**Kick-off: foldable camera quadcopter**

Hobby flyers want a camera drone that goes into a jacket pocket or day bag and flies long enough to be worth unpacking. We plan 100,000 a year. It is a cheap product, so cost decides wherever flying does not suffer.

We make small plastic and metal components on our own lines. Our moulding tools open and shut without side slides, and long sections thinner than about 0.85 mm do not fill reliably. Assembly is by hand at benches. Motors, cells and radio or camera modules may be bought in.

What it must do:

- Hover for 22 minutes (0.37 h) on one charge.
- Weigh under 250 g ready to fly with everything fitted, because of the registration limit.
- Fold to within 205 x 140 x 80 mm, without tools and with nothing taken off.
- Give short bursts of thrust of at least twice its weight.
- Aim the main camera anywhere from level to straight down during flight. A stabilised picture is not required.
- Hold its position outdoors, and indoors when low over a floor.
- Notice a pale wall 1.2 m away on any of four sides. This function must come off by hand, since some packs are sold without it.
- Take a sideways knock of 50 N on any landing point without breaking.
- Fly in dry air from 0 to 35 °C.

What it must work with:

- Our 2.4 GHz hand controller, and a phone on 5 GHz Wi-Fi for live pictures.
- An ordinary 5 V USB-C charger. The plug's shell is 8.34 x 2.56 mm.

The owner must be able to change the battery in the field in a few seconds, and must not be able to put it in the wrong way round. Users will open and fold the drone thousands of times, often carelessly, so its flying position must be unmistakable and must hold at full throttle.

The designer's answer:

**What 22 minutes asks of the rotors**

At 250 g each rotor carries 0.61 N in hover. Ideal hover power falls as the diameter grows, so I want large, slow rotors. At 155 mm the ideal is about 2.2 W each. With blade, motor and electronics losses I reckon on 33 W in all. Over 0.37 h that is 12.2 Wh, or 82 % of two 2,000 mAh cells in series (14.8 Wh). A 100 mm rotor needs 1.55 times the ideal power and would land after about 14 minutes.

A one-cell supply loses too. Full throttle takes 17.5 A at 7.4 V, and half the voltage would double that.

**Folding a 155 mm rotor into 205 mm**

Fixed arms fail at once: the front motor pods alone span 265 mm. With folding arms, a one-piece rotor lying along its arm would stretch the package to about 270 mm. To fit 205 mm it would have to shrink to about 64 mm across. So the arms fold and each rotor has two loose blades, which spin throws outward.

The front arms are 104.5 mm from pivot to motor and the rear ones 100.5 mm. Seen from above, the front blade tips then pass about 9 mm from the shell.

**Two storeys of arms**

Folded front and rear arms share the same flank, so they need different levels. Heights here run from the drone's top toward the ground. The front arms' belly faces lie at 37.3 mm and the rear ones at 58.3 mm. The rear blade-screw heads end at 39.4 mm, 2.1 mm clear of the front arms. The pitched blades come closer, to about 1.4 mm.

The front arms therefore carry long legs and the rear arms short feet. All reach the ground at 70 mm, with two skids under the body. The price is an order: rear arms fold first, because the front legs cannot pass an open rear arm.

The shells' seam climbs from 36.5 to 57.5 mm along the waist. Every arm slot and the battery's mouth then open at the seam, and neither shell needs a slide.

**A hinge that clicks**

Each hub turns on a 6 mm post moulded in the lower shell, with a pivot screw down its middle. The play is 0.18 mm on the diameter. The slot's ends are the stops, 110° apart at the front and 109° at the rear.

Thrust acts parallel to the pivot and cannot fold an arm. Motor torque can: 18 mN m at full throttle. A locking slider would hold, but it adds pieces and something to forget. I use a steel leaf, 0.5 x 2.7 mm, whose nose drops into 0.6 mm notches in the hub. I estimate about 50 mN m of hold, still to be tested. Between notches the leaf carries about 17 N. On supports 16 and 7.5 mm from the nose that gives 87 N mm over 0.1125 mm³, or 770 MPa, so it must be hard spring strip.

**Motors and blades**

The motors are bought 1503 outrunners of 2,000 rpm/V, driving directly. That constant equals 4.8 mN m/A. Hover takes 8 mN m, so 1.9 A including 0.2 A idle. At 4 A the motor gives 18 mN m at 7,200 rpm. This needs 3.6 V for speed and 3.6 V across its 0.9 ohm winding, nearly the whole 7.4 V. Thrust is then about 1.4 N a rotor. The arms are PC-ABS because they carry the warm motors; the other housings are ABS.

The blades are moulded in PA6-GF30, gated at the eye so the fibres run outward. Measured along the rotor's axis, the section stays at least 0.85 mm thick until 0.8 mm from the trailing edge, where it tapers to 0.35 mm. Square to the pitched surface, it falls to about 0.77 mm before that taper. Each blade turns on a steel shoulder screw whose shoulder is 0.2 mm longer than the eye, so a tight screw leaves it free. Diagonal rotors turn the same way, so there are two hands of blade.

**The battery bay**

The cased pack slides in from the tail. Two 10 mm cells lie in 21.6 mm of height, leaving 8 % for swelling, or 5 % where the 0.6 mm thermistor lies. That is too tight for a pouch cell, so the thermistor must move to a cell's end, its reading there to be tested. Bay walls centre the pack's nose to about 0.08 mm a side, and 0.6 mm funnels lead six blades into their contacts. Three blades a pole at 7 A carry 21 A against 17.5 A. A flexing tongue on the lid is the catch. The USB-C port is in the pack, so charging happens outside the drone.

**Tilting the camera**

The head turns between two cheeks, split on the tilt axis so that both halves mould without slides. Even if its 9 g or so all hung 14 mm from the axis, it would ask only 1.2 mN m; the 2 g servo is rated at 15. The servo rides in the head. Its acetal shaft is pressed between ridges in the right cheek, leaving only gear backlash. Leads pass through the hollow left trunnion.

**Sensing and wiring**

A satellite module under the top shell holds position outdoors, and a downward camera does it over a floor. Four infrared pairs sit in a keyed plug-in head on top. Its black base, with black silicone closing the gap round the board, separates emitters from receivers, and its rim hides the airframe from them.

Three 0.8 mm wires run along each hollow arm, round the hub's sleeve and out through a slot; a free loop takes the fold. They are soldered to the main board, which saves a plug at each arm but makes changing an arm a soldering job. The controller's aerial is near the tail and the Wi-Fi aerial at the rear end of the belly's cooling vent.

**Making and mending**

At this volume the housings are injection moulded, the leaves stamped and the blade screws cold headed. Motors go into their arms first, then the arm covers. The lower shell takes the lamps, main board, arms and leaves. The upper shell closes on it with eight screws from below. Carrier, camera head and belly cover follow, then blades, battery and obstacle head. Blades change with a screwdriver and fresh thread-locking compound.

**Check against the brief**

- Hover, 22 minutes: to be tested. At the 256 g below, the same reckoning gives about 34 W, and 22 minutes then takes 85 % of the charge.
- Under 250 g: I specify 247 g, but adding up the pieces gives about 256 g with the obstacle head. I count this as missed until weight comes out. The boards are counted bare, so their components have still to be added. More than 6 g, plus the weight of those components and of thicker stops, and the 0.3 g or so that thicker blades add, must leave the shells' 1.1 and 1.2 mm walls, which cannot go below 0.85 mm. Whether that yields enough and still takes the knock has to be worked out.
- Folded size: met, 185 x 126 x 70 mm of the 205 x 140 x 80 allowed, with the blades laid along their arms.
- Thrust: about 5.6 N, 2.2 times 256 g, near nominal voltage. Twice the weight takes about 6.7 V (6,800 rpm, 3.6 A), so the pack's sag has to be worked out. To be tested on a low battery.
- Camera, level to straight down: met in hover, 0 to 90°, but missed in forward flight. There the nose dips, and the camera cannot tilt up to make that good. The tilt must run 20° past level, where the hood still clears the shell by 0.7 mm (12.5 − 14 sin 20° − 7.5 cos 20°), and firmware must hold the nose's dip and lift to the same angle. Braking lifts the nose, so the tilt must also run 20° past straight down. There the head needs 18.5 mm (16.05 sin 70° + 10.1 cos 70°), and the bay, now 17.2 mm, must deepen. Whether the servo's travel and the leads in the trunnion allow the whole 130° has to be worked out. How much of the nose then shows in the picture is to be tested.
- Position holding, controller and phone links: provided for, to be tested.
- Wall at 1.2 m: I estimate 1.45 m with the least sensitive receiver; to be tested. The head unplugs without tools, at an estimated 12 N; the grip is to be tested too.
- Knock of 50 N: missed at the arms' stops. It puts about 30 MPa on the root of a front leg, whose sharp corner needs a blend like the rear foot's 1.5 mm wherever the pod's rim leaves room. Across the arm, the knock puts about 540 N on its stop (50 × 112 / 10.4), some 60 MPa on the shell's edge. ABS fails there, so the stops must be thicker. These, the arms and the skids are to be tested.
- 0 to 35 °C: I estimate a winding rise of 75 K in a long climb, and nothing measures motor heat; to be tested. Firmware must keep count of throttle and rests, and bring a climb back to hover before the arms soften; test must give the limit. At 0 °C the cells give less; the flight time left has to be worked out.
- Flying position: the leaf's estimated 50 mN m stands against 18 at full throttle; hold, wear, the looped wires' life and whether careless users heed the click are to be tested.
- USB-C charging: the 9.6 x 3.9 mm opening passes the plug's shell; charging is to be tested.
- Battery change: met, one catch and one slide. The catch, 2.4 mm proud against 0.3 mm of play, fits only one way up and one way round.
- Tools without slides: met. The 0.85 mm limit: missed toward the blades' trailing edges, which thin to about 0.77 mm before their short wedge and need a filling trial. Their 0.85 mm along the axis must become 0.94 mm (0.85 × 0.85 / 0.77), for a little more weight. What that does to the drone's balance while it is folded on its back has to be worked out.
- Cost: not costed; due before release.

There is no separate stop circuit. Firmware stops the motors, and pulling the battery is the only hard disconnect. As that puts a hand between turning rotors, the main board must get a watchdog that cuts the motor drivers when the processor hangs; its delay has to be tested.

The model below does not yet have the lighter shells, the wider tilt, the thicker blades, the thermistor's new place, the watchdog, the front legs' blend or the thicker stops, and all seven hold up its release.

design.py (build123d, millimetres) builds the pieces and their assembly, and ends with product, the parts list, where each made piece names the folder of its shop programs. Its other words: bodies: what moves as one, the first standing still; joins: how the copies of a body hold; joints: a tree, each at 0 in the pose drawn; stops: copies that meet at the end of a range; cables: drawn only; order: each copy with the way it comes from, and how far; show: about six seconds of the product at work; bends: pressed aside as the other moves; limbs: a latch, tab or flap that bends as part of its piece; yearly: how many are made in a year; spec: the ratings, loads, sizes and flows of such a product; drives: what moves each axis; tools: tool points with their payload; balances: it walks, flies, swims or balances. Part 1 of 3:

FILE: design.py
"""Folding camera quadcopter, lying on its back: the belly is up, the nose at -y, its right side at +x."""

import functools
import math

from build123d import *


# Levels
TOP, DECK, KEEL, BELLY, GROUND = 18, 38.5, 51, 61, 70
SEAM_FRONT, SEAM_REAR = 36.5, 57.5
SEAM = [(-140, SEAM_FRONT), (-9, SEAM_FRONT), (21, SEAM_REAR), (110, SEAM_REAR)]  # y, z: it climbs along the waist
WALL, LIMB_WALL, THIN, DRAFT, FINE_DRAFT = 1.2, 1.15, 1.0, 1.0, 0.6

# Plans of the right half, nose to tail: x, y, corner radius
WINGS = [(0, -116.3, 40), (32.5, -99.2, 8), (37.3, -72, 90), (38.7, -25.2, 1.6)]
SHOULDERS = [(23, 23.2, 5), (39.8, 36.2, 4), (38.4, 49.2, 8), (0, 110.7, 42.5)]
WAIST, KEEL_FRONT, STEP_Y, BELLY_EDGE = (23.5, -12.7, 2), -66, -10.3, 1.5
TAIL_Y, TAIL_R = 30.6, 42.5
# For each corner of those plans: the level at which the top shell starts to curve, the level of its knee, and the corner of its flat crown
CROWN = [(33, 25, 0, -90, 16), (31, 24, 12, -83, 6), (29, 22.5, 16, -66, 50), (29, 22.5, 16, -37, 14), (30, 21.5, 13.3, -17, 14),
         (41, 24, 11.5, 19.5, 6), (49, 31, 13.5, 27, 4), (49, 32, 12.5, 32, 5), (23, 18, 0, 47, 10)]
CROWN_WALL, CROWN_DRAFT = 1.1, 1.5

# Screws: diameter, length, head, head height, pilot, clearance hole, well
BIG = dict(d=1.7, length=6, head=3.2, high=1.4, pilot=1.3, clear=1.9, well=4.0, boss=3.8)
SMALL = dict(d=1.4, length=5, head=2.7, high=1.16, pilot=1.1, clear=1.6, well=3.3, boss=3.3)
SHELL_SCREWS = [(33, -64.7, 33.5), (29, 55.4, 49.5)]  # x, y, and the level at which the shells' posts meet
SPIGOT = 0.8

# Arms, each along +x from its pivot, z = 0 on its belly side
FRONT = dict(pivot=(31.7, -40), z=37.3, length=104.5, open=-31.2, folded=79, hand=1, steps=[26])
REAR = dict(pivot=(31.7, 46), z=58.3, length=100.5, open=29.3, folded=-80, hand=-1, steps=[24.3, 27.2])
ARM_HALF, POD_R, POD_BLEND, ARM_DEEP, ARM_SEAM = 6.2, 11.5, 2.5, 8.3, -2.9
ARM_STEP, STEP_SLANT, ARM_SCREW, ARM_WELL, ARM_WELL_DEEP = 1.0, 0.93, 53.5, 3.1, 1.8
POST_D, PIVOT_PLAY, END_PLAY, LEAD_IN = 6, 0.18, 0.1, 0.3
# The motor wires run round a sleeve in the hub, and drop through a slot (from and to an angle) inside the wall on which the leaf rides
SLEEVE_R, RACE_R, RACE_FLOOR, WIRE_SLOT, WIRE_SLOT_WIDE, WIRE_D = 4, 4.5, -4.9, (122, 176), 1.1, 0.8
PEG_D, PEG_INSET, POD_PEG, CRUSH = 1.8, 17, (2.1, 8), 0.2
MOTOR_SEAT, MOTOR_FLOOR, CUP_R = -4.8, 1.1, 9.8
LEG = dict(base=[(4, -3.6, 1.5), (10.6, -4.6, 1.5), (10, 6.5, 1.8), (4, 6.9, 1.5)], tip=[(5, 0.6, 1.2), (10, -0.4, 1.2), (9.6, 6.1, 1.6), (5, 6.4, 1.2)], cored=27, dimple=3)  # leans no more than it tapers
FOOT = dict(base=[(0.8, -5.3, 1.2), (7.4, -5.3, 1.2), (7.4, 5.3, 1.2), (0.8, 5.3, 1.2)], tip=[(2.8, -4.4, 0.8), (6.6, -4.4, 0.8), (6.6, 4.4, 0.8), (2.8, 4.4, 0.8)], cored=10.3, blend=1.5)
LABEL_D, FILM = 11.7, 0.15

# Detent leaf and the hub's two notches
# It takes up the pivot's play and the give of its seats, and holds the arm open against the motor's torque
LEAF_ENDS, LEAF_SEAT, LEAF_WIDE, LEAF_T, LEAF_R, LEAF_BEND, LEAF_FLANK = (-17, 8.5), 1, 2.7, 0.5, 2, 40, 1.05
NOTCH_R, NOTCH_DEEP, NOTCH_TOP, NOTCH_LEAD_IN, LEAF_PRELOAD, LEAF_KEEPERS = 2.55, 0.6, -5.4, 0.5, 0.4, (-14, 6.2)
LEAF_RISE = (2 * LEAF_R + LEAF_T) * (1 - math.cos(math.radians(LEAF_BEND))) + LEAF_FLANK * math.sin(math.radians(LEAF_BEND))
LEAF_BACK = ARM_HALF - NOTCH_DEEP - LEAF_PRELOAD + LEAF_RISE + LEAF_T

# Motor, size 1503, from its seat toward the blades
MOTOR_R, MOTOR_HIGH, MOTOR_BASE, MOTOR_BOLTS, BELL_TOP, BLADE_PIVOT = 9.3, 9.9, 2.0, 6, 7.3, 5.5
RELIEF_D, RELIEF_DEEP, BOLT_D, BOLT_LONG, BOLT_FLANGE = 2.1, 0.6, 1.6, 3, 4.4
BOLT_SPOTS = [(MOTOR_BOLTS * math.cos(math.radians(a)), MOTOR_BOLTS * math.sin(math.radians(a))) for a in (0, 120, 240)]

# Blade: distance from its pivot, leading edge, trailing edge, angle, thickness
BLADE = [(1.8, 2.0, -2.0, 0, 2.2), (6, 5.4, -3.9, 11, 1.7), (12, 8.5, -6.2, 16, 1.3), (20, 9.6, -8.1, 20, 1.15), (32, 9.8, -8.9, 19.5, 1.05),
         (45, 8.9, -8.3, 17.5, 1.0), (58, 7, -6.7, 16, 0.95), (67, 5, -4.8, 15, 0.95), (72, 3.6, -3.6, 14.5, 0.95)]
CAMBER, EYE_D, EYE_HIGH = 0.025, 6.4, 2.8
NOSE_R, TAIL_T, TAIL_RUN = 0.4, 0.35, 0.8
BLADE_WALL = 0.85  # the least that fills, kept up to the tail's wedge
AEROFOIL = [(0, 0), (0.12, 0.7), (0.35, 1), (0.7, 0.7), (1, 0)]  # share of the chord, and of the swell over that wall
SHOULDER_D, SHOULDER_LONG, BLADE_THREAD, THREAD_LONG, SCREW_HEAD_D, SCREW_HEAD_HIGH = 3, 3.0, 2, 2.8, 4.8, 1.2
RECESS = [(1.2, -0.3), (1.2, 0.3), (0.3, 0.3), (0.3, 1.2), (-0.3, 1.2), (-0.3, 0.3), (-1.2, 0.3), (-1.2, -0.3), (-0.3, -0.3), (-0.3, -1.2), (0.3, -1.2), (0.3, -0.3)]
RECESS_DEEP = 0.9

# Belly cover and carrier: x, y, corner radius, width of the bevel
TILT_Y, CHEEK_R, CHEEK_IN, CHEEK_OUT, CHEEK_BEVEL, BEVEL_HIGH = -94, 10, 21, 31, 3.7, 4
BROW, CHEEK = (15.5, -71, 7), [(CHEEK_IN, -79.8, 3, 0.3), (CHEEK_IN, TILT_Y, 0, 0.3), (CHEEK_OUT, TILT_Y, 0, CHEEK_BEVEL), (CHEEK_OUT, -77.3, 5.5, CHEEK_BEVEL)]
COVER = [(*BROW, 2.6), *CHEEK, (23.35, -65.5, 2, 1.9), (23.15, STEP_Y - 0.25, 0, 1.9)]
CARRIER = [(*BROW, 0.3), *CHEEK, (23.9, KEEL_FRONT - 0.5, 0, 1.9)]
CHEEK_SCREW, CARRIER_SCREW, TRUNNION_R, TRUNNION_BORE = (25, -82.4), (22.9, -73.9), 3.5, 2.5
VENT_PITCH, VENT_GROOVE, VENT_Y, VENT_DEEP, SLOT_Y, SLOT_SIZE = 4.4, 3, (-60, -19.6), 1.8, (-47.6, -37), (1.4, 7.8)
FLOW_Y, FLOW_BOSS, FLOW_TOP, WINDOW_D, WINDOW_T, RING_BORE, RING_HIGH = -60, 14.4, 63.6, 12.3, 0.5, 10, 1.5
FLOW_SEAT = FLOW_TOP - RING_HIGH + 0.1
PORTS, PORT_SIZE, CORNER_HOLE = [(-16.5, -42.7), (-16.5, -28.4)], (3, 6.8), (19.2, -12.9)
TAB_HALF, TAB_LONG, SLIT, TAB_CATCH = 4.3, 3.8, 1.0, 54
CAPSULE_Y, CAPSULE_LONG, HOLDER_Y, HOLDER_LONG, AERIAL_R, AERIAL_SKIRT, HOLDER_PITCH, AERIAL_PEG = -21.7, 22.4, 47.4, 28.8, 3.8, 2.6, 3.6, 4.4
BAY_Y, BAY_HALF, BAY_FLOOR = (-101.5, -76.5), 18.2, 33.8  # room for the head's swing

# Camera head, about its tilt axis
HEAD_HALF, HEAD_LONG, HEAD_HIGH, DISC_Y, DISC_D, DISC_TOP = 17.2, 14, 8.7, 8, 16.5, 10.5
HOOD = [(-14, 10.5, 7.5), (2, 12.7, 8.2)]  # y, half width, half height
DRUM_R, DRUM_X, DRUM_GROOVE, NECK_R = 8.5, (14.6, 20.7), 18, 4.2
HEAD_SCREW, SERVO_X, SERVO_Y, SERVO_HALF, SPLINE_D, SHAFT_D, SHAFT_FLATS, SHAFT_X = (13.9, 7.6), (-4, 10), (-4, 12), 4, 2.6, 3.2, 2.0, (11.2, 27)
SPLINE_GRIP, KEY_CRUSH = 0.04, 0.04  # interference a side
LENS_D, SENSOR_SIZE, CAMERA_Y = 7, 8, -9.7

# Belly fittings
PANEL_Y, PANEL_BREAK, CHANNEL_X, GROOVE_PITCH = (-4, 53.2), (7.2, 15.6), 8.6, 1.45
OVAL_Y, OVAL_SIZE, OVAL_HIGH, OVAL_WINDOWS, OVAL_WINDOW_D, OVAL_PEG = 22.8, (15.2, 37.6), 3.8, 11.1, 7.6, 3.6
SKID_X, SKID_BASE, SKID_TIP = 20.6, (4.4, 35.6, 55.5), (2.6, 40.5, 53)  # width, from y, to y
LAMP_ANGLE, LAMP_WIDE, LAMP_DEEP = 37.5, 8.4, 7.8
CATCH_HALF, CATCH_Y, CATCH_RIDGES, TONGUE_HALF = 8.8, 60, (62.3, 64.3, 66.3, 68.3), 4.5
TONGUE_T = 1.4  # about 4 N free the catch
TONGUE_Y = (54.5, 70.7)  # slit back past the last ridge so that a finger can bend it

# Battery with two 103450 cells and 8 % of room for them to swell
PACK_HALF, PACK_FRONT, PACK_Z, PACK_SEAM, PACK_PLAY = 18.3, -9, (35, 58.6), 42.6, 0.3
CELL, CELL_Y, PACK_BOARD, PACK_BOARD_Y, PLUG_X, PLUG_Z, USB_X = (34, 50, 10), 27.5, (33.6, 20), -0.8, -4.5, 39.8, 9.5
PACK_BOARD_Z, TAB_X, PACK_NOSE_R, THERMISTOR_AT, THERMISTOR_PAD_Z = 46.2, (-13.5, 3.1), 3, (9.5, 20), 54.4
PLUG_WAYS, PLUG_PITCH, PLUG_LEAD_IN = 6, 2, 0.6
PLUG_HALF = (PLUG_WAYS + 1) * PLUG_PITCH / 2
BARB_Y, BARB_HIGH, TONGUE_STOP = 57.2, 1.0, (65, 58.9)

# Battery bay
RIB, RAIL_X, RAIL_PLAY, NOSE_PLAY = 0.9, 16.4, 0.15, 0.15
# Along its walls: y, and how far the face stands from the battery. They centre its nose, and flare toward the mouth
BAY_WALL = [(STEP_Y + 0.6, NOSE_PLAY), (2, NOSE_PLAY), (8, PACK_PLAY), (54.6, PACK_PLAY), (57.6, PACK_PLAY + 1)]
WAIST_EDGE, SHOULDER_EDGE, SHOULDER_FROM, WIRE_KEEPERS, MOUTH_Y = 46, 36, 26, (-5, 8, 21), 58.2
# Two leads cross the bay's roof, each in a channel under a strip of tape: the x of its hole, y
LAMP_HOLE, AERIAL_HOLE, LEAD_HOLE, LEAD_CHANNEL = (-4.4, sum(PANEL_BREAK) / 2), (-11.4, HOLDER_Y), 2.6, 2
TAPE, TAPE_Z = (15.4, 6.2), BELLY - WALL - 0.85

# Boards, button and obstacle head
BOARD_T, MAIN_HALF, MAIN_Y, MAIN_Z, MAIN_HOLES = 1.0, 20.5, (-69, -13), 35, [(17.5, -16.5), (17.5, -60.5)]
VIDEO_Z, VIDEO_HOLE, GPS_Y, BARO_AT, FOAM, FOAM_HOLE = 55.4, (16.5, -35.5), -62, (0, -57), (7, 2), 3.6
PHASE_X, PHASE_Y, PHASE_PITCH, AERIAL_SOCKET = 18.6, (-47, -26), 4.7, (12.8, -65.6)
# Signal sockets on the main board: x, y, side of the board (1 toward the belly), ways, and the end at which way 1 lies (1 toward +x)
SOCKETS = dict(servo=(-8.5, -61.5, 1, 4, 1), video=(-8.5, -36.5, 1, 4, 1), lamps=(8, -16.3, 1, 6, -1), obstacle=(7, -16, -1, 4, 1), satellite=(0, -65.3, -1, 6, -1))
SOCKET_HIGH = 4.3
BUTTON_Y, BUTTON_D, BUTTON_PLAY, SWITCH_HIGH, SWITCH_TRAVEL = -27, 9, 0.4, 9.5, 0.25
SENSOR_Y, SENSOR_D, SENSOR_SEAM, SENSOR_SPIGOT, SENSOR_SUNK, SENSOR_KEY = -2, 24, 6.2, 13, 6, (2, 7.9)
SENSOR_BORE, CAP_PARTING, FLUTE_HALF, FLUTE_FLOOR, FLUTE_OPENING = 21.8, 1.9, 2.3, 10.45, (8.8, 10.5)
SENSOR_BOARD_D, SENSOR_BOARD_Z, SENSOR_POSTS = 21.2, 9, [(6.3, 6.3), (-6.3, 6.3), (6.3, -6.3)]
SOCKET_Z, SOCKET_LONG, PIN_LONG, PATCH_SIZE = 20, 6.35, 3.5, 15

ADD, CUT, KEEP = Mode.ADD, Mode.SUBTRACT, Mode.INTERSECT
LOW = (Align.CENTER, Align.CENTER, Align.MIN)


# Sketches. A plan is a function that gives its face, drawn in by a distance.

def lean(height, draft=DRAFT):
    return abs(height) * math.tan(math.radians(draft))


def both(half):
    """A whole outline from its right half."""
    return [*half, *((-p[0], *p[1:]) for p in half[::-1] if p[0])]


def pair(*spots):
    return [(side * x, y) for x, y, *_ in spots for side in (1, -1)]


def corners(points):
    """Each corner with the directions in which the outline comes and goes."""
    spots = [Vector(p[0], p[1]) for p in points]
    return [(p, (p - spots[k - 1]).normalized(), (spots[(k + 1) % len(spots)] - p).normalized()) for k, p in enumerate(spots)]


def inset(points, by):
    """An anticlockwise outline drawn in, by one distance or by one for each corner."""
    out = []
    for k, (p, a, b) in enumerate(corners(points)):
        d, r = by[k] if isinstance(by, list) else by, points[k][2]
        q = p + Vector(-a.Y - b.Y, a.X + b.X) * (d / (1 + a.dot(b)))
        out.append((q.X, q.Y, r and max(r - d if a.cross(b).Z > 0 else r + d, 0.25)))
    return out


def outline(points):
    """A face through corners (x, y, radius)."""
    turns = []
    for (p, a, b), (_, _, r, *_) in zip(corners(points), points):
        half = math.radians(a.get_angle(b)) / 2
        turns.append((p - a * r * math.tan(half), p + (b - a).normalized() * r * (1 / math.cos(half) - 1), p + b * r * math.tan(half)) if r else (p,))
    edges = []
    for turn, following in zip(turns, turns[1:] + turns[:1]):
        if len(turn) > 1:
            edges.append(Edge.make_three_point_arc(*turn))
        edges.append(Edge.make_line(turn[-1], following[0]))
    return Face(Wire(edges))


def polygon(points, at=Location()):
    return lambda d=0: outline(inset(points, d)).moved(at)


def oblong(x0, x1, y0, y1, r=0, at=Location()):
    (x0, x1), (y0, y1) = sorted((x0, x1)), sorted((y0, y1))
    return polygon([(x0, y0, r), (x1, y0, r), (x1, y1, r), (x0, y1, r)], at)


def patch(x, y, wide, long, r=0):
    return oblong(x - wide / 2, x + wide / 2, y - long / 2, y + long / 2, r)


def crush_plan(x, y, hole, sides):
    """A polygon whose corners crush in a round hole."""
    r = (hole + CRUSH) / 2
    return polygon([(x + r * math.cos(k * math.tau / sides), y + r * math.sin(k * math.tau / sides), 0) for k in range(sides)])


def stadium(x, y, wide, long):
    """A slot along y."""
    def face(d=0):
        r, a, b = wide / 2 - d, y - (long - wide) / 2, y + (long - wide) / 2
        return Face(Wire([Edge.make_line((x + r, a), (x + r, b)), Edge.make_three_point_arc((x + r, b), (x, b + r), (x - r, b)),
                          Edge.make_line((x - r, b), (x - r, a)), Edge.make_three_point_arc((x - r, a), (x, a - r), (x + r, a))]))
    return face


def level(face, z):
    return face.moved(Location((0, 0, z)))


# Features of the part that is being built

def stack(plan, levels, mode=ADD):
    """A ruled loft of one plan through levels (z, drawn in by)."""
    loft([level(plan(d), z) for z, d in levels], ruled=True, mode=mode)


def pad(plan, z0, z1, draft=DRAFT, mode=ADD):
    """A plan extruded from z0 to z1, narrowing by the draft."""
    stack(plan, [(z0, 0), (z1, lean(z1 - z0) * draft / DRAFT)], mode)


def pins(spots, d, z0, z1, draft=FINE_DRAFT, mode=ADD):
    """Round bosses or holes, d across at z0, narrowing toward z1."""
    radii = (d / 2, d / 2 - lean(z1 - z0) * draft / DRAFT)[::1 if z1 > z0 else -1]
    with Locations(*((x, y, min(z0, z1)) for x, y in spots)):
        if draft:
            Cone(*radii, abs(z1 - z0), align=LOW, mode=mode)
        else:
            Cylinder(d / 2, abs(z1 - z0), align=LOW, mode=mode)


def across(profile, x0, x1, mode=ADD):
    """A side profile (y, z) extruded along x."""
    extrude(Face(Wire.make_polygon([(x0, y, z) for y, z in profile])), x1 - x0, dir=(1, 0, 0), mode=mode)


def rod(r, start, end, mode=ADD):
    way = Vector(end) - Vector(start)
    add(Solid.make_cylinder(r, way.length, Plane(start, z_dir=way)), mode=mode)


def turned(profile, mode=ADD, at=(0, 0)):
    """A profile (radius, z) revolved about an upright axis."""
    revolve(Face(Wire.make_polygon([(at[0] + r, at[1], z) for r, z in profile])), Axis((*at, 0), (0, 0, 1)), mode=mode)


def brick(x0, x1, y0, y1, z0, z1, mode=ADD):
    extrude(level(oblong(x0, x1, y0, y1)(), z0), z1 - z0, dir=(0, 0, 1), mode=mode)


def pilots(spots, screw, mouth, deep):
    """Pilot holes for thread-forming screws, with a lead-in; deep is signed."""
    pins(spots, screw["pilot"], mouth, mouth + deep, 0, CUT)
    pins(spots, screw["pilot"] + 0.5, mouth, mouth + math.copysign(0.3, deep), 48, CUT)


def past_seam(z):
    return [*SEAM, (SEAM[-1][0], z), (SEAM[0][0], z)]


def hinges():
    return [(arm, side) for arm in (FRONT, REAR) for side in (1, -1)]


def arm_frame(arm, side, angle="open"):
    return Location((side * arm["pivot"][0], arm["pivot"][1], arm["z"]), (0, 0, arm[angle] if side > 0 else 180 - arm[angle]))


def shell_joints():
    """Where the shells are screwed together: spots, screw, diameter of the post, level of its end."""
    return [*((pair(arm["pivot"]), BIG, POST_D, arm["z"] - ARM_DEEP - END_PLAY) for arm in (FRONT, REAR)),
            *((pair(spot), SMALL, SMALL["well"] + 1.9, spot[2]) for spot in SHELL_SCREWS)]


def lamp_frame(side):
    return Location((0, TAIL_Y, 0), (0, 0, -side * LAMP_ANGLE))


# Shells

def lower_body(d):
    """The belly, the keel and the front deck, drawn in by d."""
    low, edge = SEAM_FRONT - 1 - d, BELLY - BELLY_EDGE
    with BuildPart() as body:
        stack(polygon(both([(23.2, KEEL_FRONT, 1.6), *SHOULDERS])), [(low, d - lean(edge - low)), (edge - 0.4 * d, d), (BELLY - d, BELLY_EDGE + 0.4 * d)])
        across([(STEP_Y + d - 0.2, KEEL - d), (STEP_Y + d, BELLY + 1), (-80, BELLY + 1), (-80, KEEL - d)], -40, 40, CUT)
        stack(polygon(both([*WINGS, (20.5, -10.2, 0)])), [(low, d - 0.03), (DECK - 0.6 - d * 0.8, d + 0.03), (DECK - d, d + 0.6 - d * 0.3)])
    return body.part


def nose_bay(d):
    return oblong(-BAY_HALF - d, BAY_HALF + d, BAY_Y[0] - d, BAY_Y[1] + d, 1 + d)


def pack_mouth(start=CATCH_Y + 2):
    """The battery's way through the tail."""
    return oblong(-PACK_HALF - PACK_PLAY, PACK_HALF + PACK_PLAY, start, 85)


def catch_plan(gap, end):
    return polygon(both([(0, CATCH_Y - 0.7 - gap, 18), (CATCH_HALF + gap, CATCH_Y + 1.7 - gap, 2.5), *end]))


def skid_core(side, more):
    (wide, y0, y1), x = SKID_BASE, side * SKID_X
    return [level(oblong(x - side * (wide / 2 - 0.35), x + side * wide / 2, y0, y1, 1.4)(1.1 - more), BELLY - WALL - 0.1),
            level(oblong(x - 0.6, x + 0.6, SKID_TIP[1], SKID_TIP[2] - 0.5, 0.3)(-more), BELLY + 4 + more)]


def lower_notches():
    """The open keel under the belly cover, and notches for the cover's tab, the battery, its catch and the two tail lenses."""
    with BuildPart() as notches:
        brick(-14.5, 14.5, KEEL_FRONT + 3, STEP_Y + 2, KEEL - 2, KEEL + 0.01)
        pad(oblong(-TAB_HALF - 1, TAB_HALF + 1, STEP_Y - 0.5, STEP_Y + 2), KEEL - 2, TAB_CATCH)
        pad(pack_mouth(), SEAM_REAR - 1, PACK_Z[1] + PACK_PLAY)
        pad(catch_plan(0.3, [(CATCH_HALF + 0.3, 84, 0)]), SEAM_REAR - 1, BELLY, FINE_DRAFT)
        for side in (1, -1):
            pad(oblong(-LAMP_WIDE / 2, LAMP_WIDE / 2, TAIL_R - LAMP_DEEP, TAIL_R + 2, 0.8, lamp_frame(side)), BELLY, SEAM_REAR - 1, -FINE_DRAFT)
    return notches.solids()


def tape_frames():
    """The middle of each strip of tape: across the roof for the pod lamp's leads, along it for the aerial."""
    edge = 0.1 - PACK_HALF
    return [Pos(edge + TAPE[0] / 2, LAMP_HOLE[1]), Pos(edge + TAPE[1] / 2, AERIAL_HOLE[1]) * Rot(0, 0, 90)]


def bay_walls():
    """They guide the battery and part it from the wires, which lie in the channels behind them"""
    inside = BELLY - WALL
    with BuildPart() as walls:
        for side in (1, -1):
            face = [(side * (PACK_HALF + play), y, 0) for y, play in BAY_WALL]
            back = [(side * (PACK_HALF + max(play, PACK_PLAY) + RIB), y, 0) for y, play in BAY_WALL[:1] + BAY_WALL[3:]]
            pad(polygon((back + face[::-1])[::side]), SHOULDER_EDGE, inside + 0.1, -FINE_DRAFT)
        across([(STEP_Y, SHOULDER_EDGE), (SHOULDER_FROM + 4, SHOULDER_EDGE), (SHOULDER_FROM, WAIST_EDGE), (STEP_Y, WAIST_EDGE)], -30, 30, CUT)
        # Lands for the tape, and the way of each lead through them and through the left wall
        for place in tape_frames():
            pad(oblong(-TAPE[0] / 2 - 0.4, TAPE[0] / 2 + 0.4, -TAPE[1] / 2 - 0.4, TAPE[1] / 2 + 0.4, at=place), TAPE_Z, inside + 0.1, -FINE_DRAFT)
        for x, y in (LAMP_HOLE, AERIAL_HOLE):
            pad(oblong(-PACK_HALF - 3, x, y - LEAD_CHANNEL / 2, y + LEAD_CHANNEL / 2), BELLY, SHOULDER_EDGE - 1, -FINE_DRAFT, CUT)
    return walls.solids()


def make_lower_shell():
    inside = BELLY - WALL
    with BuildPart() as shell:
        add(lower_body(0))
        add(lower_body(WALL), mode=CUT)
        across(past_seam(0), -50, 50, CUT)
        # The head swings into a bay in the nose
        pad(nose_bay(WALL), DECK - 0.5, BAY_FLOOR - WALL)
        pad(nose_bay(0), DECK, BAY_FLOOR, mode=CUT)
        # Skids, cored from inside
        for side in (1, -1):
            (w0, a0, b0), (w1, a1, b1), x = SKID_BASE, SKID_TIP, side * SKID_X
            base, tip = oblong(x - w0 / 2, x + w0 / 2, a0, b0, 1.2), oblong(x - w1 / 2, x + w1 / 2, a1, b1, 1)
            loft([level(base(), BELLY - 0.2), level(tip(), GROUND - 0.6), level(tip(0.5), GROUND)], ruled=True)
            loft(skid_core(side, 0), ruled=True, mode=CUT)
        # Pivot posts with their thrust collars, and the other screw posts
        for arm, roof in ((FRONT, DECK), (REAR, BELLY)):
            pins(pair(arm["pivot"]), POST_D + 2.2, roof - 0.8, arm["z"] - ARM_STEP + END_PLAY)
            # Seats for the ends of the detent leaf
            for side in (1, -1):
                x, y, end = arm["pivot"][0] - LEAF_BACK, arm["pivot"][1], arm["z"] - ARM_DEEP
                for way, tip in zip((-1, 1), LEAF_ENDS):
                    to_post = 0.5 * (arm is REAR and way > 0)
                    pad(oblong(side * (x - 1.7), side * (x + 1.9 + to_post), y + tip - way * LEAF_SEAT, y + tip + way * 1.1), end, roof - 0.8, -FINE_DRAFT)
                brick(side * x, side * (x + 2.7), y + LEAF_ENDS[0] - 0.15, y + LEAF_ENDS[1] + 0.15, end - 1, end + LEAF_WIDE + 0.1, CUT)
        for spots, screw, post, end in shell_joints():
            roof = DECK if end < DECK else BELLY
            pins(spots, post - 0.1, end, roof - 0.8, -FINE_DRAFT)
            for spot in spots:
                turned([(post / 2 - 0.05 - LEAD_IN, end), (post / 2, end), (post / 2, end + LEAD_IN + 0.05)], CUT, spot)
            pins(spots, screw["well"], end + SPIGOT + WALL, roof + 0.1, -FINE_DRAFT, CUT)
            pins(spots, screw["boss"] + 0.15, end + SPIGOT, end - 0.1, -5, CUT)
            pins(spots, screw["clear"], end, roof, 0, CUT)
        # Posts for the main board and bosses for the carrier
        pins(pair(*MAIN_HOLES), SMALL["boss"], MAIN_Z, KEEL - 0.6, -FINE_DRAFT)
        pilots(pair(*MAIN_HOLES), SMALL, MAIN_Z, 5)
        pins(pair(CARRIER_SCREW), SMALL["boss"], DECK - 4.6, DECK - 0.6, -FINE_DRAFT)
        pilots(pair(CARRIER_SCREW), SMALL, DECK, -5)
        # Two angles on the keel locate the rear corners of the belly cover, and keep its barb under the step
        x, y = (size - THIN - 0.1 for size in COVER[-1][:2])
        for side in (1, -1):
            angle = [(x, y), (x - 5, y), (x - 5, y - 1), (x - 1, y - 1), (x - 1, y - 5), (x, y - 5)]
            pad(polygon([(side * u, v, 0) for u, v in angle][::side]), KEEL - 0.1, KEEL + 1.5, 3)
        # The bay's walls, two rails, broken where the lamp's leads cross, and the rib that the catch hooks behind
        for wall in bay_walls():
            add(wall)
        for side in (1, -1):
            for y0, y1 in ((PANEL_Y[0] - 1, PANEL_BREAK[0] + 0.9), (PANEL_BREAK[1] - 0.9, CATCH_Y - 2)):
                pad(oblong(side * (CHANNEL_X - 1.1), side * (CHANNEL_X + 1.1), y0, y1), inside + 0.1, PACK_Z[1] + RAIL_PLAY, 5)
        brick(-CHANNEL_X - 1.2, CHANNEL_X + 1.2, BARB_Y + 0.05, CATCH_Y + 1, PACK_Z[1] + 0.3, inside + 0.1)
        # Ribbed panel
        for side in (1, -1):
            for y0, y1 in ((PANEL_Y[0], PANEL_BREAK[0]), (PANEL_BREAK[1], PANEL_Y[1])):
                pad(patch(side * CHANNEL_X, (y0 + y1) / 2, 1.9, y1 - y0), BELLY, BELLY - 0.6, 8, CUT)
        with Locations((0, sum(PANEL_Y) / 2, BELLY)), GridLocations(GROOVE_PITCH, 0, 10, 1):
            Box(0.7, PANEL_Y[1] - PANEL_Y[0], 0.5, mode=CUT)
        # Peg and lead holes under the oval pod and the aerial holder
        pins([(0, OVAL_Y + OVAL_PEG), (0, OVAL_Y - OVAL_PEG), *pair((AERIAL_PEG, HOLDER_Y))], PEG_D + 0.1, inside - 0.5, BELLY + 1, 0, CUT)
        for x, y in (LAMP_HOLE, AERIAL_HOLE):
            pad(patch(x, y, LEAD_HOLE, LEAD_HOLE, 0.5), inside - 1, BELLY + 1, 0, CUT)
        for notch in lower_notches():
            add(notch, mode=CUT)
    return shell.part


def ring_of_poles(points, heights, draft=0):
    """The poles and weights of an outline's rounded corners, each corner at its own height and drawn in by the draft from the seam."""
    spots, out = [Vector(x, y, z) for (x, y, _), z in zip(points, heights)], []
    for k, (p, a, b) in enumerate(corners(points)):
        half, seam = math.radians(a.get_angle(b)) / 2, SEAM_FRONT if p.Y < 0 else SEAM_REAR
        ends = [spots[k] + (q - spots[k]) * (points[k][2] * math.tan(half) / (Vector(q.X, q.Y) - p).length) for q in (spots[k - 1], spots[(k + 1) % len(spots)])]
        poles = [(ends[0], a, 1), (spots[k], (a + b) / (1 + a.dot(b)), math.cos(half)), (ends[1], b, 1)]
        out.append([(pole + Vector(-way.Y, way.X) * (seam - pole.Z) * lean(1, draft), weight) for pole, way, weight in poles])
    return [row for corner, following in zip(out, out[1:] + out[:1]) for row in (corner, [corner[-1], following[0]])]


@functools.cache
def upper_body(d):
    """The top shell's outer body, drawn in by d: upright from the seam, then curving over into a flat crown."""
    rim, crown = both([*WINGS, WAIST, *SHOULDERS]), both([(x, y, r, start, knee) for start, knee, x, y, r in CROWN])
    levels = [SEAM_REAR + 1 + d] * len(rim), [start + 0.3 * d for *_, start, _ in crown], [knee + d for *_, knee in crown]
    rings = [ring_of_poles(inset(rim, d), heights, CROWN_DRAFT) for heights in levels]
    rings.append(ring_of_poles([p[:3] for p in crown], [TOP + d] * len(rim)))
    faces = [Face.make_bezier_surface([[p for p, _ in row] for row in rows], [[w for _, w in row] for row in rows]) for band in (rings[:2], rings[1:]) for rows in zip(*band)]
    ends = [Face(Wire([Edge.make_bezier(*(p for p, _ in row), weights=[w for _, w in row]) for row in ring])) for ring in (rings[0], rings[-1])]
    return Solid(Shell(faces + ends)).fix()


def arm_slots():
    """Notches in which the arms swing, the ends of which are their stops, and the battery's mouth."""
    with BuildPart() as slots:
        for arm, side in hinges():
            turn, half = arm["hand"] * side, ARM_HALF + 0.02
            ends = [(arm_frame(arm, side, angle) * Pos(x, way * turn * half)).position for angle, way, x in
                    (("open", -1, 0), ("open", -1, 22), ("folded", 1, 27), ("folded", 1, 0))]
            middle = (arm_frame(arm, side) * Rot(0, 0, turn * 50) * Pos(32, 0)).position
            points = [(p.X, p.Y, 0) for p in (*ends[:2], middle, *ends[2:])][::turn]
            floor = arm["z"] - ARM_DEEP - END_PLAY
            stack(polygon(points), [(floor, lean(ARM_DEEP + ARM_SEAM)), (arm["z"] + 0.5, -lean(0.5 - ARM_SEAM))])
        pad(pack_mouth(MOUTH_Y - 1), PACK_Z[0] - PACK_PLAY, BELLY, -FINE_DRAFT)
    return slots.part


def sensor_key(play):
    """The key on the obstacle head's spigot; it points to the nose."""
    return oblong(-SENSOR_KEY[0] / 2 - play, SENSOR_KEY[0] / 2 + play, -SENSOR_KEY[1] - play, 0.7 - SENSOR_SPIGOT / 2)


def sensor_well(more):
    """The tapered bore that takes the obstacle head, with its keyway, larger by more"""
    r, floor = SENSOR_SPIGOT / 2 + more, TOP + SENSOR_SUNK + 0.2 + more
    with BuildPart() as well:
        turned([(0, TOP), (r + 0.25 + LEAD_IN, TOP), (r + 0.25, TOP + LEAD_IN), (r, floor), (0, floor)])
        pad(sensor_key(0.2 + more), TOP, floor, FINE_DRAFT)
    return well.part.moved(Pos(0, SENSOR_Y))


def make_upper_shell():
    """Its rim follows the wings and the tail."""
    with BuildPart() as ribs:
        for spots, screw, _, end in shell_joints():
            pins(spots, screw["boss"], end + SPIGOT, TOP, -FINE_DRAFT)
        # Ribs carry each hub by its sleeve, inside the swing of its wires; two more keep its leaf in
        for arm, side in hinges():
            (x, y), end = arm["pivot"], arm["z"] - ARM_DEEP - END_PLAY
            pad(oblong(side * (x - SLEEVE_R + 0.3), side * x, y - RIB / 2, y + RIB / 2), end, TOP, -FINE_DRAFT)
            pad(patch(side * x, y, RIB, 2 * SLEEVE_R), end, TOP, -FINE_DRAFT)
            for along in LEAF_KEEPERS:
                pad(patch(side * (x - LEAF_BACK + 1), y + along, 4, RIB), end, TOP, -FINE_DRAFT)
        for side in (1, -1):
            # Two rails carry the battery
            pad(oblong(side * RAIL_X, side * (RAIL_X + RIB), PACK_FRONT + 1, MOUTH_Y + 2), PACK_Z[0] - RAIL_PLAY, TOP, -FINE_DRAFT)
            # Three ribs shut each wire channel
            for y in WIRE_KEEPERS:
                seam = SEAM[1][1] + (SEAM[2][1] - SEAM[1][1]) * (y - SEAM[1][0]) / (SEAM[2][0] - SEAM[1][0])
                pad(oblong(side * (PACK_HALF + 0.7), side * (WAIST[0] - 1.8), y - RIB / 2, y + RIB / 2), WAIST_EDGE - 0.2, TOP, -FINE_DRAFT)
                pad(oblong(side * (PACK_HALF + 2), side * (WAIST[0] + 2), y - RIB / 2, y + RIB / 2), min(seam, WAIST_EDGE) - 0.6, TOP, -FINE_DRAFT)
        add(upper_body(CROWN_WALL / 2), mode=KEEP)
    with BuildPart() as guides:
        # Two guides carry the sides of the mouth on to the bay's walls
        for side in (1, -1):
            pad(oblong(side * (PACK_HALF + PACK_PLAY), side * (PACK_HALF + PACK_PLAY + RIB + 0.2), MOUTH_Y, 75), WAIST_EDGE + 4, TOP, -FINE_DRAFT)
        add(upper_body(CROWN_WALL / 2), mode=KEEP)
    with BuildPart() as shell:
        add(upper_body(0))
        add(upper_body(CROWN_WALL), mode=CUT)
        across(past_seam(GROUND), -50, 50, CUT)
        add(guides.part)
        add(arm_slots(), mode=CUT)
        add(ribs.part)
        for spots, screw, _, end in shell_joints():
            pilots(spots, screw, end + SPIGOT, -screw["length"] + 0.4)
        # A frame squares the satellite module, and its compass, to the airframe
        pad(patch(0, GPS_Y, PATCH_SIZE + 2, PATCH_SIZE + 2), TOP + 0.5, TOP + CROWN_WALL + 1.5)
        pad(patch(0, GPS_Y, PATCH_SIZE + 0.1, PATCH_SIZE + 0.1), TOP + CROWN_WALL, TOP + 4, -DRAFT, CUT)
        # Guide for the button
        pins([(0, BUTTON_Y)], BUTTON_D + 4.6, TOP + 0.5, TOP + 4)
        pins([(0, BUTTON_Y)], BUTTON_D + 2.6, TOP + CROWN_WALL, TOP + 5, -FINE_DRAFT, CUT)
        pins([(0, BUTTON_Y)], BUTTON_D + 0.4, TOP - 1, TOP + 2, 0, CUT)
        # Well for the obstacle head, with a collar round its socket
        add(sensor_well(THIN))
        pad(patch(0, SENSOR_Y, 10.5, 4.5), TOP + SENSOR_SUNK + 0.5, SOCKET_Z + SOCKET_LONG)
        add(sensor_well(0), mode=CUT)
        pad(patch(0, SENSOR_Y, 8.5, 2.5), TOP, SOCKET_Z + SOCKET_LONG, 0, CUT)
    return shell.part


# Belly cover and camera carrier

def fork_plan(d, drawn_in, bevel, half):
    """The plan of the forked nose, as far as the tilt axis."""
    points = both(half)
    moved = inset([p[:3] for p in points], [d + drawn_in + bevel * p[3] for p in points])
    rear = half[-1][1] - d - drawn_in - 0.15 * bevel
    return outline([(x, TILT_Y if p[1] == TILT_Y else rear if p[1] == half[-1][1] else y, r) for (x, y, r), p in zip(moved, points)])


def fork_body(d, way):
    """The belly cover (1) or the carrier (-1), drawn in by d."""
    half, fit = COVER if way > 0 else CARRIER, lean(CHEEK_R - BEVEL_HIGH) + 0.05
    with BuildPart() as body:
        loft([level(fork_plan(d, 0, 0, half), KEEL), level(fork_plan(d, fit, 0, half), KEEL + way * (CHEEK_R - BEVEL_HIGH - 0.4 * d)),
              level(fork_plan(d, fit, 1 - 0.6 * d / CHEEK_BEVEL, half), KEEL + way * (CHEEK_R - d))], ruled=True)
        revolve(body.faces().group_by(Axis.Y)[0], Axis((0, TILT_Y, KEEL), (way, 0, 0)), 90)
    return body.part


def trunnion_seats():
    rod(TRUNNION_R + 0.15, (-CHEEK_IN - 2, TILT_Y, KEEL), (CHEEK_IN + 2, TILT_Y, KEEL), CUT)


def shaft_key(way):
    """The rib in the right cheek that holds the tilt shaft: two ridges in its slot crush on the flats"""
    x, clear, tight = SHAFT_X[1] - 1.4, SHAFT_FLATS / 2 + 0.1, SHAFT_FLATS / 2 - KEY_CRUSH
    pad(patch(x, TILT_Y, 1.4, 6.8), KEEL, KEEL + way * (CHEEK_R - 0.75), -FINE_DRAFT)
    slot = [(x + u * turn, TILT_Y - v * turn, 0) for turn in (1, -1) for u, v in ((-1, clear), (0, tight), (1, clear))]
    stack(polygon(slot), [(KEEL, -LEAD_IN), (KEEL + way * LEAD_IN, 0), (KEEL + way * (SHAFT_D / 2 + 0.1), 0)], CUT)


def vent_plan(d=0):
    half = 2.5 * VENT_PITCH + VENT_GROOVE / 2 + d
    return oblong(-half, half, VENT_Y[0] - d, VENT_Y[1] + d)


def make_belly_cover():
    floor, rear = BELLY - VENT_DEEP, STEP_Y - 0.3
    with BuildPart() as cover:
        add(fork_body(0, 1))
        add(fork_body(THIN, 1), mode=CUT)
        # Six grooves with two slots each; the capsule lies in a trough at their rear
        pad(vent_plan(THIN), BELLY - 0.5, floor - THIN, 3)
        pad(patch(0, CAPSULE_Y, CAPSULE_LONG + 2.6, 2 * AERIAL_R + 2.4), BELLY - 0.5, floor - THIN + 0.01, 3)
        for k in range(6):
            x = (k - 2.5) * VENT_PITCH
            across([(VENT_Y[0], BELLY), (VENT_Y[0] + 6.5, floor), (VENT_Y[1] - 0.2, floor), (VENT_Y[1], BELLY)], x - VENT_GROOVE / 2, x + VENT_GROOVE / 2, CUT)
            for y in SLOT_Y:
                pad(stadium(x, y, *SLOT_SIZE), floor - 2, BELLY, 0, CUT)
        pad(patch(0, CAPSULE_Y, CAPSULE_LONG + 0.4, 2 * AERIAL_R + 0.4, 2), BELLY + 0.1, floor - 0.01, 3, CUT)
        pins(pair((AERIAL_PEG, CAPSULE_Y)), PEG_D + 0.1, floor - 2, BELLY, 0, CUT)
        pad(patch(0, CAPSULE_Y, 4, 3, 0.8), floor - 2, BELLY, 0, CUT)
        # Boss of the downward lens
        turned([(0, floor - 0.9), (FLOW_BOSS / 2 - 0.05, floor - 0.9), (FLOW_BOSS / 2, floor - 0.5), (FLOW_BOSS / 2 - 0.1, FLOW_TOP - 0.3), (FLOW_BOSS / 2 - 0.3, FLOW_TOP), (0, FLOW_TOP)], at=(0, FLOW_Y))
        pins([(0, FLOW_Y)], WINDOW_D + 0.1, FLOW_SEAT, FLOW_TOP + 1, 0, CUT)
        # A square pocket keeps the downward camera in line with the airframe
        pad(patch(0, FLOW_Y, SENSOR_SIZE + 0.06, SENSOR_SIZE + 0.06), FLOW_SEAT - THIN, KEEL, -FINE_DRAFT, CUT)
        pins([(0, FLOW_Y)], LENS_D + 0.1, KEEL, FLOW_TOP, 0, CUT)
        # Service ports, corner holes, cheek screws
        for x, y in PORTS:
            pad(patch(x, y, *PORT_SIZE), BELLY - 2, BELLY + 1, 0, CUT)
        pins(pair(CORNER_HOLE), 1.5, BELLY - 1.5, BELLY + 1, 0, CUT)
        pins(pair(CHEEK_SCREW), SMALL["well"] + 1.9, KEEL, BELLY - 0.8, -FINE_DRAFT)
        brick(CHEEK_IN + 0.6, CHEEK_SCREW[0] - 1, CHEEK_SCREW[1] - 1.5, CHEEK_SCREW[1] + 1.5, KEEL, BELLY - 0.8)
        brick(-CHEEK_IN - 0.6, 1 - CHEEK_SCREW[0], CHEEK_SCREW[1] - 1.5, CHEEK_SCREW[1] + 1.5, KEEL, BELLY - 0.8)
        pins(pair(CHEEK_SCREW), SMALL["well"], KEEL + WALL, BELLY + 0.1, -FINE_DRAFT, CUT)
        pins(pair(CHEEK_SCREW), SMALL["clear"], KEEL - 1, BELLY, 0, CUT)
        # Posts of the video board
        pins(pair(VIDEO_HOLE), SMALL["boss"], VIDEO_Z, BELLY - 0.5, -DRAFT)
        pilots(pair(VIDEO_HOLE), SMALL, VIDEO_Z, 4.6)
        # Rear tab: two slits, two ridges, and a barb that hooks under the lower shell
        for side in (1, -1):
            pad(oblong(side * TAB_HALF, side * (TAB_HALF + SLIT), rear - TAB_LONG, STEP_Y + 1), KEEL - 1, BELLY + 1, -FINE_DRAFT, CUT)
        for y in (rear - 1.1, rear - 2.8):
            pad(patch(0, y, 2 * TAB_HALF - 0.6, 0.9), BELLY - 0.1, BELLY + 0.4, 15)
        across([(rear - 0.5, KEEL + 0.2), (rear + 0.1, KEEL + 0.2), (rear + 0.9, TAB_CATCH - 0.6), (rear + 0.9, TAB_CATCH - 0.05), (rear - 0.5, TAB_CATCH - 0.05)], -TAB_HALF + 0.3, TAB_HALF - 0.3)
        trunnion_seats()
        shaft_key(1)
    return cover.part


def make_camera_carrier():
    floor = KEEL - CHEEK_R
    with BuildPart() as carrier:
        # A skirt and two screw bosses stand on the deck
        loft([level(fork_plan(0, 0.3 + by, 1, CARRIER), z) for z, by in ((floor + 0.1, 0), (DECK, 0.05))], ruled=True)
        loft([level(fork_plan(THIN, 0.3 + by, 1, CARRIER), z) for z, by in ((floor + 0.1, 0.05), (DECK, 0))], ruled=True, mode=CUT)
        pins(pair(CARRIER_SCREW), 5, floor + 0.1, DECK)
        add(fork_body(0, -1))
        add(fork_body(THIN, -1), mode=CUT)
        pins(pair(CARRIER_SCREW), ARM_WELL, DECK + WALL, floor + 1.5, -FINE_DRAFT, CUT)
        pins(pair(CHEEK_SCREW), SMALL["boss"], KEEL, floor + 0.5, -FINE_DRAFT)
        pilots(pair(CHEEK_SCREW), SMALL, KEEL, -4.6)
        pins(pair(CARRIER_SCREW), SMALL["clear"], DECK - 1, DECK + 2, 0, CUT)
        trunnion_seats()
        shaft_key(-1)
    return carrier.part


# Camera head. Both halves are built above the tilt axis; the top half is turned over when it is fitted.

def hood_section(y, half, high, d):
    plane = Plane((0, y + d, 0), x_dir=(1, 0, 0), z_dir=(0, -1, lean(1)))
    side = half - d - lean(high, 1.5)
    return outline([(half - d, 0, 0), (side, high - d, 3.2 - d), (-side, high - d, 3.2 - d), (d - half, 0, 0)]).moved(plane.location)


def drum(r, x0, x1):
    with BuildPart() as half:
        rod(r, (x0, 0, 0), (x1, 0, 0))
        pad(oblong(x0, x1, -r - 1, r + 1), 0, r + 1, mode=KEEP)
    return half.part


def head_body(d, belly):
    high = HEAD_HIGH - d
    with BuildPart() as body:
        stack(oblong(-HEAD_HALF, HEAD_HALF, -0.2, HEAD_LONG, 1.6), [(0, d), (high - 0.6, d + 0.15), (high, d + 0.7)])
        if belly:
            stack(lambda by: Face(Wire.make_circle(DISC_D / 2 - by, Plane((0, DISC_Y, 0)))), [(0, d), (DISC_TOP - d - 0.4, d + 0.2), (DISC_TOP - d, d + 0.6)])
        else:
            across([(HEAD_LONG + 1 - d, 4.7 - 0.6 * d), (HEAD_LONG + 1, 12), (HEAD_LONG - 9 - d, 12 - 0.6 * d)], -20, 20, CUT)
        loft([hood_section(*row, d) for row in HOOD], ruled=True)
        add(drum(NECK_R - d, -DRUM_X[0] - 2, DRUM_X[0] + 2))
        for side in (1, -1):
            add(drum(DRUM_R - d * 1.3, *sorted((side * (DRUM_X[0] + d), side * (DRUM_X[1] - d)))))
    return body.part


def head_bores():
    """The hollow trunnions and the lens opening."""
    with BuildPart() as bores:
        rod(TRUNNION_BORE, (-CHEEK_OUT, 0, 0), (CHEEK_OUT, 0, 0))
        rod(4.6, (0, HOOD[0][0] - 3, 0), (0, HOOD[0][0] + 1.6, 0))
    return bores.part


def head_half(belly):
    hand = 1 if belly else -1
    with BuildPart() as ribs:
        # Cradles for the servo and the camera
        for x in (SERVO_X[0] + 2, SERVO_X[1] - 2):
            pad(patch(hand * x, sum(SERVO_Y) / 2 + 0.2, 1.1, SERVO_Y[1] - SERVO_Y[0] + 3), 1.5, DISC_TOP, -FINE_DRAFT)
        pad(patch(0, CAMERA_Y - 0.65, 2 * HOOD[1][1], 1.1), 0, HEAD_HIGH, -FINE_DRAFT)
        # Two ribs in each half bear on the camera's square holder and level the horizon
        for side in (1, -1):
            pad(patch(side * (SENSOR_SIZE - LIMB_WALL) / 2, CAMERA_Y + 1.2, LIMB_WALL, 3.6), SENSOR_SIZE / 2, HEAD_HIGH, -FINE_DRAFT)
        pins(pair(HEAD_SCREW), SMALL["boss"] if belly else ARM_WELL + 2.2, 0, HEAD_HIGH, -FINE_DRAFT)
        add(head_body(LIMB_WALL / 2, belly), mode=KEEP)
        brick(-SERVO_X[1] - 0.5, SERVO_X[1] + 0.5, SERVO_Y[0] - 0.05, SERVO_Y[1] + 0.05, -1, SERVO_HALF + 0.05, CUT)
        rod(LENS_D / 2 + 0.05, (0, HOOD[0][0], 0), (0, -8, 0), CUT)
    with BuildPart() as half:
        add(head_body(0, belly))
        add(drum(TRUNNION_R, -CHEEK_IN - 1.6, CHEEK_IN + 1.6))
        add(head_body(LIMB_WALL, belly), mode=CUT)
        add(head_bores(), mode=CUT)
        add(ribs.part)
        for x in (DRUM_GROOVE, -DRUM_GROOVE):
            revolve(Face(Wire.make_polygon([(x - 0.5, -DRUM_R - 0.1, 0), (x + 0.5, -DRUM_R - 0.1, 0), (x, 0.45 - DRUM_R, 0)])), Axis.X, mode=CUT)
        if belly:
            pilots(pair(HEAD_SCREW), SMALL, 0, 4.6)
            # The blister beside the dummy motor with its two pips, and the line across the disc
            across([(3.6, HEAD_HIGH - 0.2), (4.4, HEAD_HIGH + 0.9), (6, HEAD_HIGH + 1.3), (8.4, HEAD_HIGH + 1.1), (9.8, HEAD_HIGH - 0.2)], 9, 14.8)
            pins([(10.2, 11.5), (13.6, 11.5)], 1.3, HEAD_HIGH - 0.1, HEAD_HIGH + 0.4, 15)
            across([(DISC_Y - 0.3, DISC_TOP + 0.1), (DISC_Y + 0.3, DISC_TOP + 0.1), (DISC_Y, DISC_TOP - 0.1)], -DISC_D / 2, DISC_D / 2, CUT)
        else:
            pins(pair(HEAD_SCREW), ARM_WELL, WALL, DISC_TOP, -FINE_DRAFT, CUT)
            pins(pair(HEAD_SCREW), SMALL["clear"], -1, 2, 0, CUT)
    return half.part


def make_head_belly_half():
    return head_half(True)


def make_head_top_half():
    return head_half(False)


def make_tilt_shaft():
    """Pressed on the servo's flatted spline at z = 0, and by two flats into the cheek"""
    long = SHAFT_X[1] - SHAFT_X[0]
    with BuildPart() as shaft:
        turned([(0, 0), (2.3, 0), (2.25, 3.9), (SHAFT_D / 2 + 0.15, 4.6), (SHAFT_D / 2, long - 0.3), (SHAFT_D / 2 - 0.3, long), (0, long)])
        for side in (1, -1):
            brick(-3, 3, side * SHAFT_FLATS / 2, side * 3, long - 2.8, long, CUT)
        add(servo_spline(-SPLINE_GRIP, 3), mode=CUT)
        pins([(0, 0)], SPLINE_D + LEAD_IN, 0, LEAD_IN, 45, CUT)
    return shaft.part


def servo_spline(play, long):
    with BuildPart() as spline:
        pins([(0, 0)], SPLINE_D + 2 * play, 0, long, 0)
        brick(0.85 + play, 3, -3, 3, 0, long, CUT)
    return spline.part

# Arms

def arm_plan(arm):
    def face(d=0):
        length, half, pod, blend = arm["length"], ARM_HALF - d, POD_R - d, POD_BLEND + d
        centre = Vector(length - math.sqrt((pod + blend) ** 2 - (half + blend) ** 2), half + blend)
        toward = (Vector(length, 0) - centre).normalized()
        side = [Vector(0, half), Vector(centre.X, half), centre + (toward + Vector(0, -1)).normalized() * blend, centre + toward * blend]
        other = [Vector(p.X, -p.Y) for p in side]
        return Face(Wire([Edge.make_line(*other[:2]), Edge.make_three_point_arc(*other[1:]), Edge.make_three_point_arc(other[3], (length + pod, 0), side[3]),
                          Edge.make_three_point_arc(*side[:0:-1]), Edge.make_line(side[1], side[0]), Edge.make_three_point_arc(side[0], (-half, 0), other[0])]))
    return face


def arm_body(arm, d):
    with BuildPart() as body:
        stack(arm_plan(arm), [(ARM_SEAM, d), (-ARM_DEEP + 0.7 + 0.4 * d, d + 0.08), (-ARM_DEEP + d, 0.8 + 0.4 * d)])
    return body.part


def arm_pegs(arm):
    """Two along the arm, and one each side of the leg."""
    return [(PEG_INSET, 0), (arm["length"] - PEG_INSET - 7, 0), *((arm["length"] + POD_PEG[0], way * POD_PEG[1]) for way in (1, -1))]


def race_spot(arm, angle, r=RACE_R):
    return Vector(r, 0).rotate(Axis.Z, arm["hand"] * angle)


def wire_slot(arm):
    """The arc in the floor of the hub through which the motor wires leave"""
    def face(d=0):
        (start, end), half = WIRE_SLOT, WIRE_SLOT_WIDE / 2 - d
        outer, inner = ([race_spot(arm, a, RACE_R + way * half) for a in (start, (start + end) / 2, end)] for way in (1, -1))
        tips = [race_spot(arm, a) + race_spot(arm, a + turn, half) for a, turn in ((start, -90), (end, 90))]
        return Face(Wire([Edge.make_three_point_arc(*arc) for arc in (outer, (outer[2], tips[1], inner[2]), inner[::-1], (inner[0], tips[0], outer[0]))]))
    return face


def detent_spots(arm):
    reach = ARM_HALF - NOTCH_DEEP + NOTCH_R
    return [(reach * math.cos(math.radians(180 - arm[end])), reach * math.sin(math.radians(180 - arm[end]))) for end in ("open", "folded")]


def arm_piece(arm):
    length, floor = arm["length"], LIMB_WALL - ARM_DEEP
    with BuildPart() as hub:
        add(arm_body(arm, LIMB_WALL / 2))
        pad(oblong(-2 * ARM_HALF, 1.6, -2 * ARM_HALF, 2 * ARM_HALF), -ARM_DEEP, RACE_FLOOR, mode=KEEP)
    with BuildPart() as piece:
        add(arm_body(arm, 0))
        add(arm_body(arm, LIMB_WALL), mode=CUT)
        # Hub: a solid back for the two detent notches, the sleeve that runs on the post and keeps the wires off it, and their slot
        add(hub.part)
        pins([(0, 0)], 2 * SLEEVE_R, ARM_SEAM, floor - 0.2, -FINE_DRAFT)
        pins([(0, 0)], POST_D + PIVOT_PLAY - 0.1, -ARM_DEEP, 0, -FINE_DRAFT, CUT)
        pins(detent_spots(arm), 2 * NOTCH_R, NOTCH_TOP, -ARM_DEEP, -FINE_DRAFT, CUT)
        pins(detent_spots(arm), 2 * (NOTCH_R + NOTCH_LEAD_IN), -ARM_DEEP, NOTCH_LEAD_IN - ARM_DEEP, 55, CUT)
        pad(wire_slot(arm), RACE_FLOOR, -ARM_DEEP, -FINE_DRAFT, CUT)
        # Motor cup with its three screws and the slot for the wires
        pins([(length, 0)], 2 * CUP_R + 2.3, floor - 0.2, MOTOR_SEAT + MOTOR_FLOOR)
        pins([(length, 0)], 2 * CUP_R, MOTOR_SEAT, -ARM_DEEP, -DRAFT, CUT)
        pins([(length + x, y) for x, y in BOLT_SPOTS], 1.8, -ARM_DEEP, 0, 0, CUT)
        pins([(length, 0)], 5.2, -ARM_DEEP, 0, 0, CUT)
        pad(patch(length - 7.4, 0, 4.8, 3.6, 0.8), -ARM_DEEP, 0, 0, CUT)
        # Screw boss and four peg sockets
        pins([(ARM_SCREW, 0), *arm_pegs(arm)[:2]], 3.7, ARM_SEAM, floor - 0.2, -FINE_DRAFT)
        pins(arm_pegs(arm)[2:], 4.6, ARM_SEAM, MOTOR_SEAT + 0.5, -FINE_DRAFT)
        pilots([(ARM_SCREW, 0)], SMALL, ARM_SEAM, -ARM_WELL_DEEP - SMALL["length"] - 0.5 - ARM_SEAM)
        pins(arm_pegs(arm), PEG_D, ARM_SEAM, ARM_SEAM - 3, 0, CUT)
    return piece.part


def arm_cover_body(arm, d):
    """The lid of an arm, sunk by slanted steps toward the root, where it passes under the shell."""
    steps = arm["steps"]
    with BuildPart() as body:
        stack(arm_plan(arm), [(ARM_SEAM, d), (-0.5 - 0.6 * d, d + 0.05), (-d, 0.5 + 0.6 * d)])
        drop = ARM_STEP / len(steps)
        profile = [(-30, 1), (-30, -ARM_STEP), *((x + run, (k + run) * drop - ARM_STEP) for k, x in enumerate(steps) for run in (0, 1)), (steps[-1] + 1, 1)]
        way = Vector(arm["hand"] * STEP_SLANT, 1, 0)
        extrude(Face(Wire.make_polygon([Vector(x + 0.5 * d, 0, z - d) - way * 10 for x, z in profile])), 20 * way.length, dir=way, mode=CUT)
    return body.part


def leg_section(arm, share, d=0):
    leg, high = LEG if arm is FRONT else FOOT, GROUND - arm["z"]
    points = [tuple(a + (b - a) * share for a, b in zip(*corner)) for corner in zip(leg["base"], leg["tip"])]
    return polygon(points, Pos(arm["length"], 0, share * high))(d)


def leg_core(arm, d):
    leg, high = LEG if arm is FRONT else FOOT, GROUND - arm["z"]
    return [leg_section(arm, -1.5 / high, d), leg_section(arm, (leg["cored"] + LIMB_WALL - d) / high, d)]


def arm_cover_piece(arm):
    high = GROUND - arm["z"]
    with BuildPart() as piece:
        add(arm_cover_body(arm, 0))
        add(arm_cover_body(arm, LIMB_WALL), mode=CUT)
        loft([leg_section(arm, -0.8 / high), leg_section(arm, 1 - 0.5 / high), leg_section(arm, 1, 0.4)], ruled=True)
        # A dimple in the sole of the leg; a blend round the root of the foot
        if arm is FRONT:
            sole = leg_section(arm, 1).center()
            pins([(sole.X, sole.Y)], LEG["dimple"], high, high - 0.2, 60, CUT)
        else:
            root = piece.faces().filter_by(Plane.XY).filter_by_position(Axis.Z, -0.01, 0.01).sort_by(SortBy.AREA)[-1].inner_wires()[0]
            fillet(root.edges(), FOOT["blend"])
        loft(leg_core(arm, LIMB_WALL), ruled=True, mode=CUT)
        pins([(0, 0)], 2 * SLEEVE_R, ARM_SEAM, -ARM_STEP - 0.5, -FINE_DRAFT)
        pins([(0, 0)], POST_D + PIVOT_PLAY + 0.05, ARM_SEAM, 0, 0, CUT)
        pins([(0, 0)], POST_D + PIVOT_PLAY + 2 * LEAD_IN, -ARM_STEP, -ARM_STEP - LEAD_IN, 45, CUT)
        pins([(ARM_SCREW, 0)], ARM_WELL + 2, -0.5, ARM_SEAM)
        pins([(ARM_SCREW, 0)], ARM_WELL, -ARM_WELL_DEEP, 0.1, -FINE_DRAFT, CUT)
        pins([(ARM_SCREW, 0)], SMALL["clear"], ARM_SEAM, 0, 0, CUT)
        # Hexagon pegs
        for (x, y), root, end in zip(arm_pegs(arm), (-ARM_STEP - 0.5, -0.5, -0.5, -0.5), (ARM_SEAM - 2.6, ARM_SEAM - 2.6, MOTOR_SEAT, MOTOR_SEAT)):
            stack(crush_plan(x, y, PEG_D, 6), [(root, 0), (end + 0.3, 0), (end, 0.25)])
    return piece.part


def mirrored(part):
    with BuildPart() as other:
        add(part)
        mirror(about=Plane.XZ, mode=Mode.REPLACE)
    return other.part


@functools.cache
def make_front_arm_right():
    return arm_piece(FRONT)


def make_front_arm_left():
    return mirrored(make_front_arm_right())


@functools.cache
def make_rear_arm_right():
    return arm_piece(REAR)


def make_rear_arm_left():
    return mirrored(make_rear_arm_right())


@functools.cache
def make_front_cover_right():
    return arm_cover_piece(FRONT)


def make_front_cover_left():
    return mirrored(make_front_cover_right())


@functools.cache
def make_rear_cover_right():
    return arm_cover_piece(REAR)


def make_rear_cover_left():
    return mirrored(make_rear_cover_right())
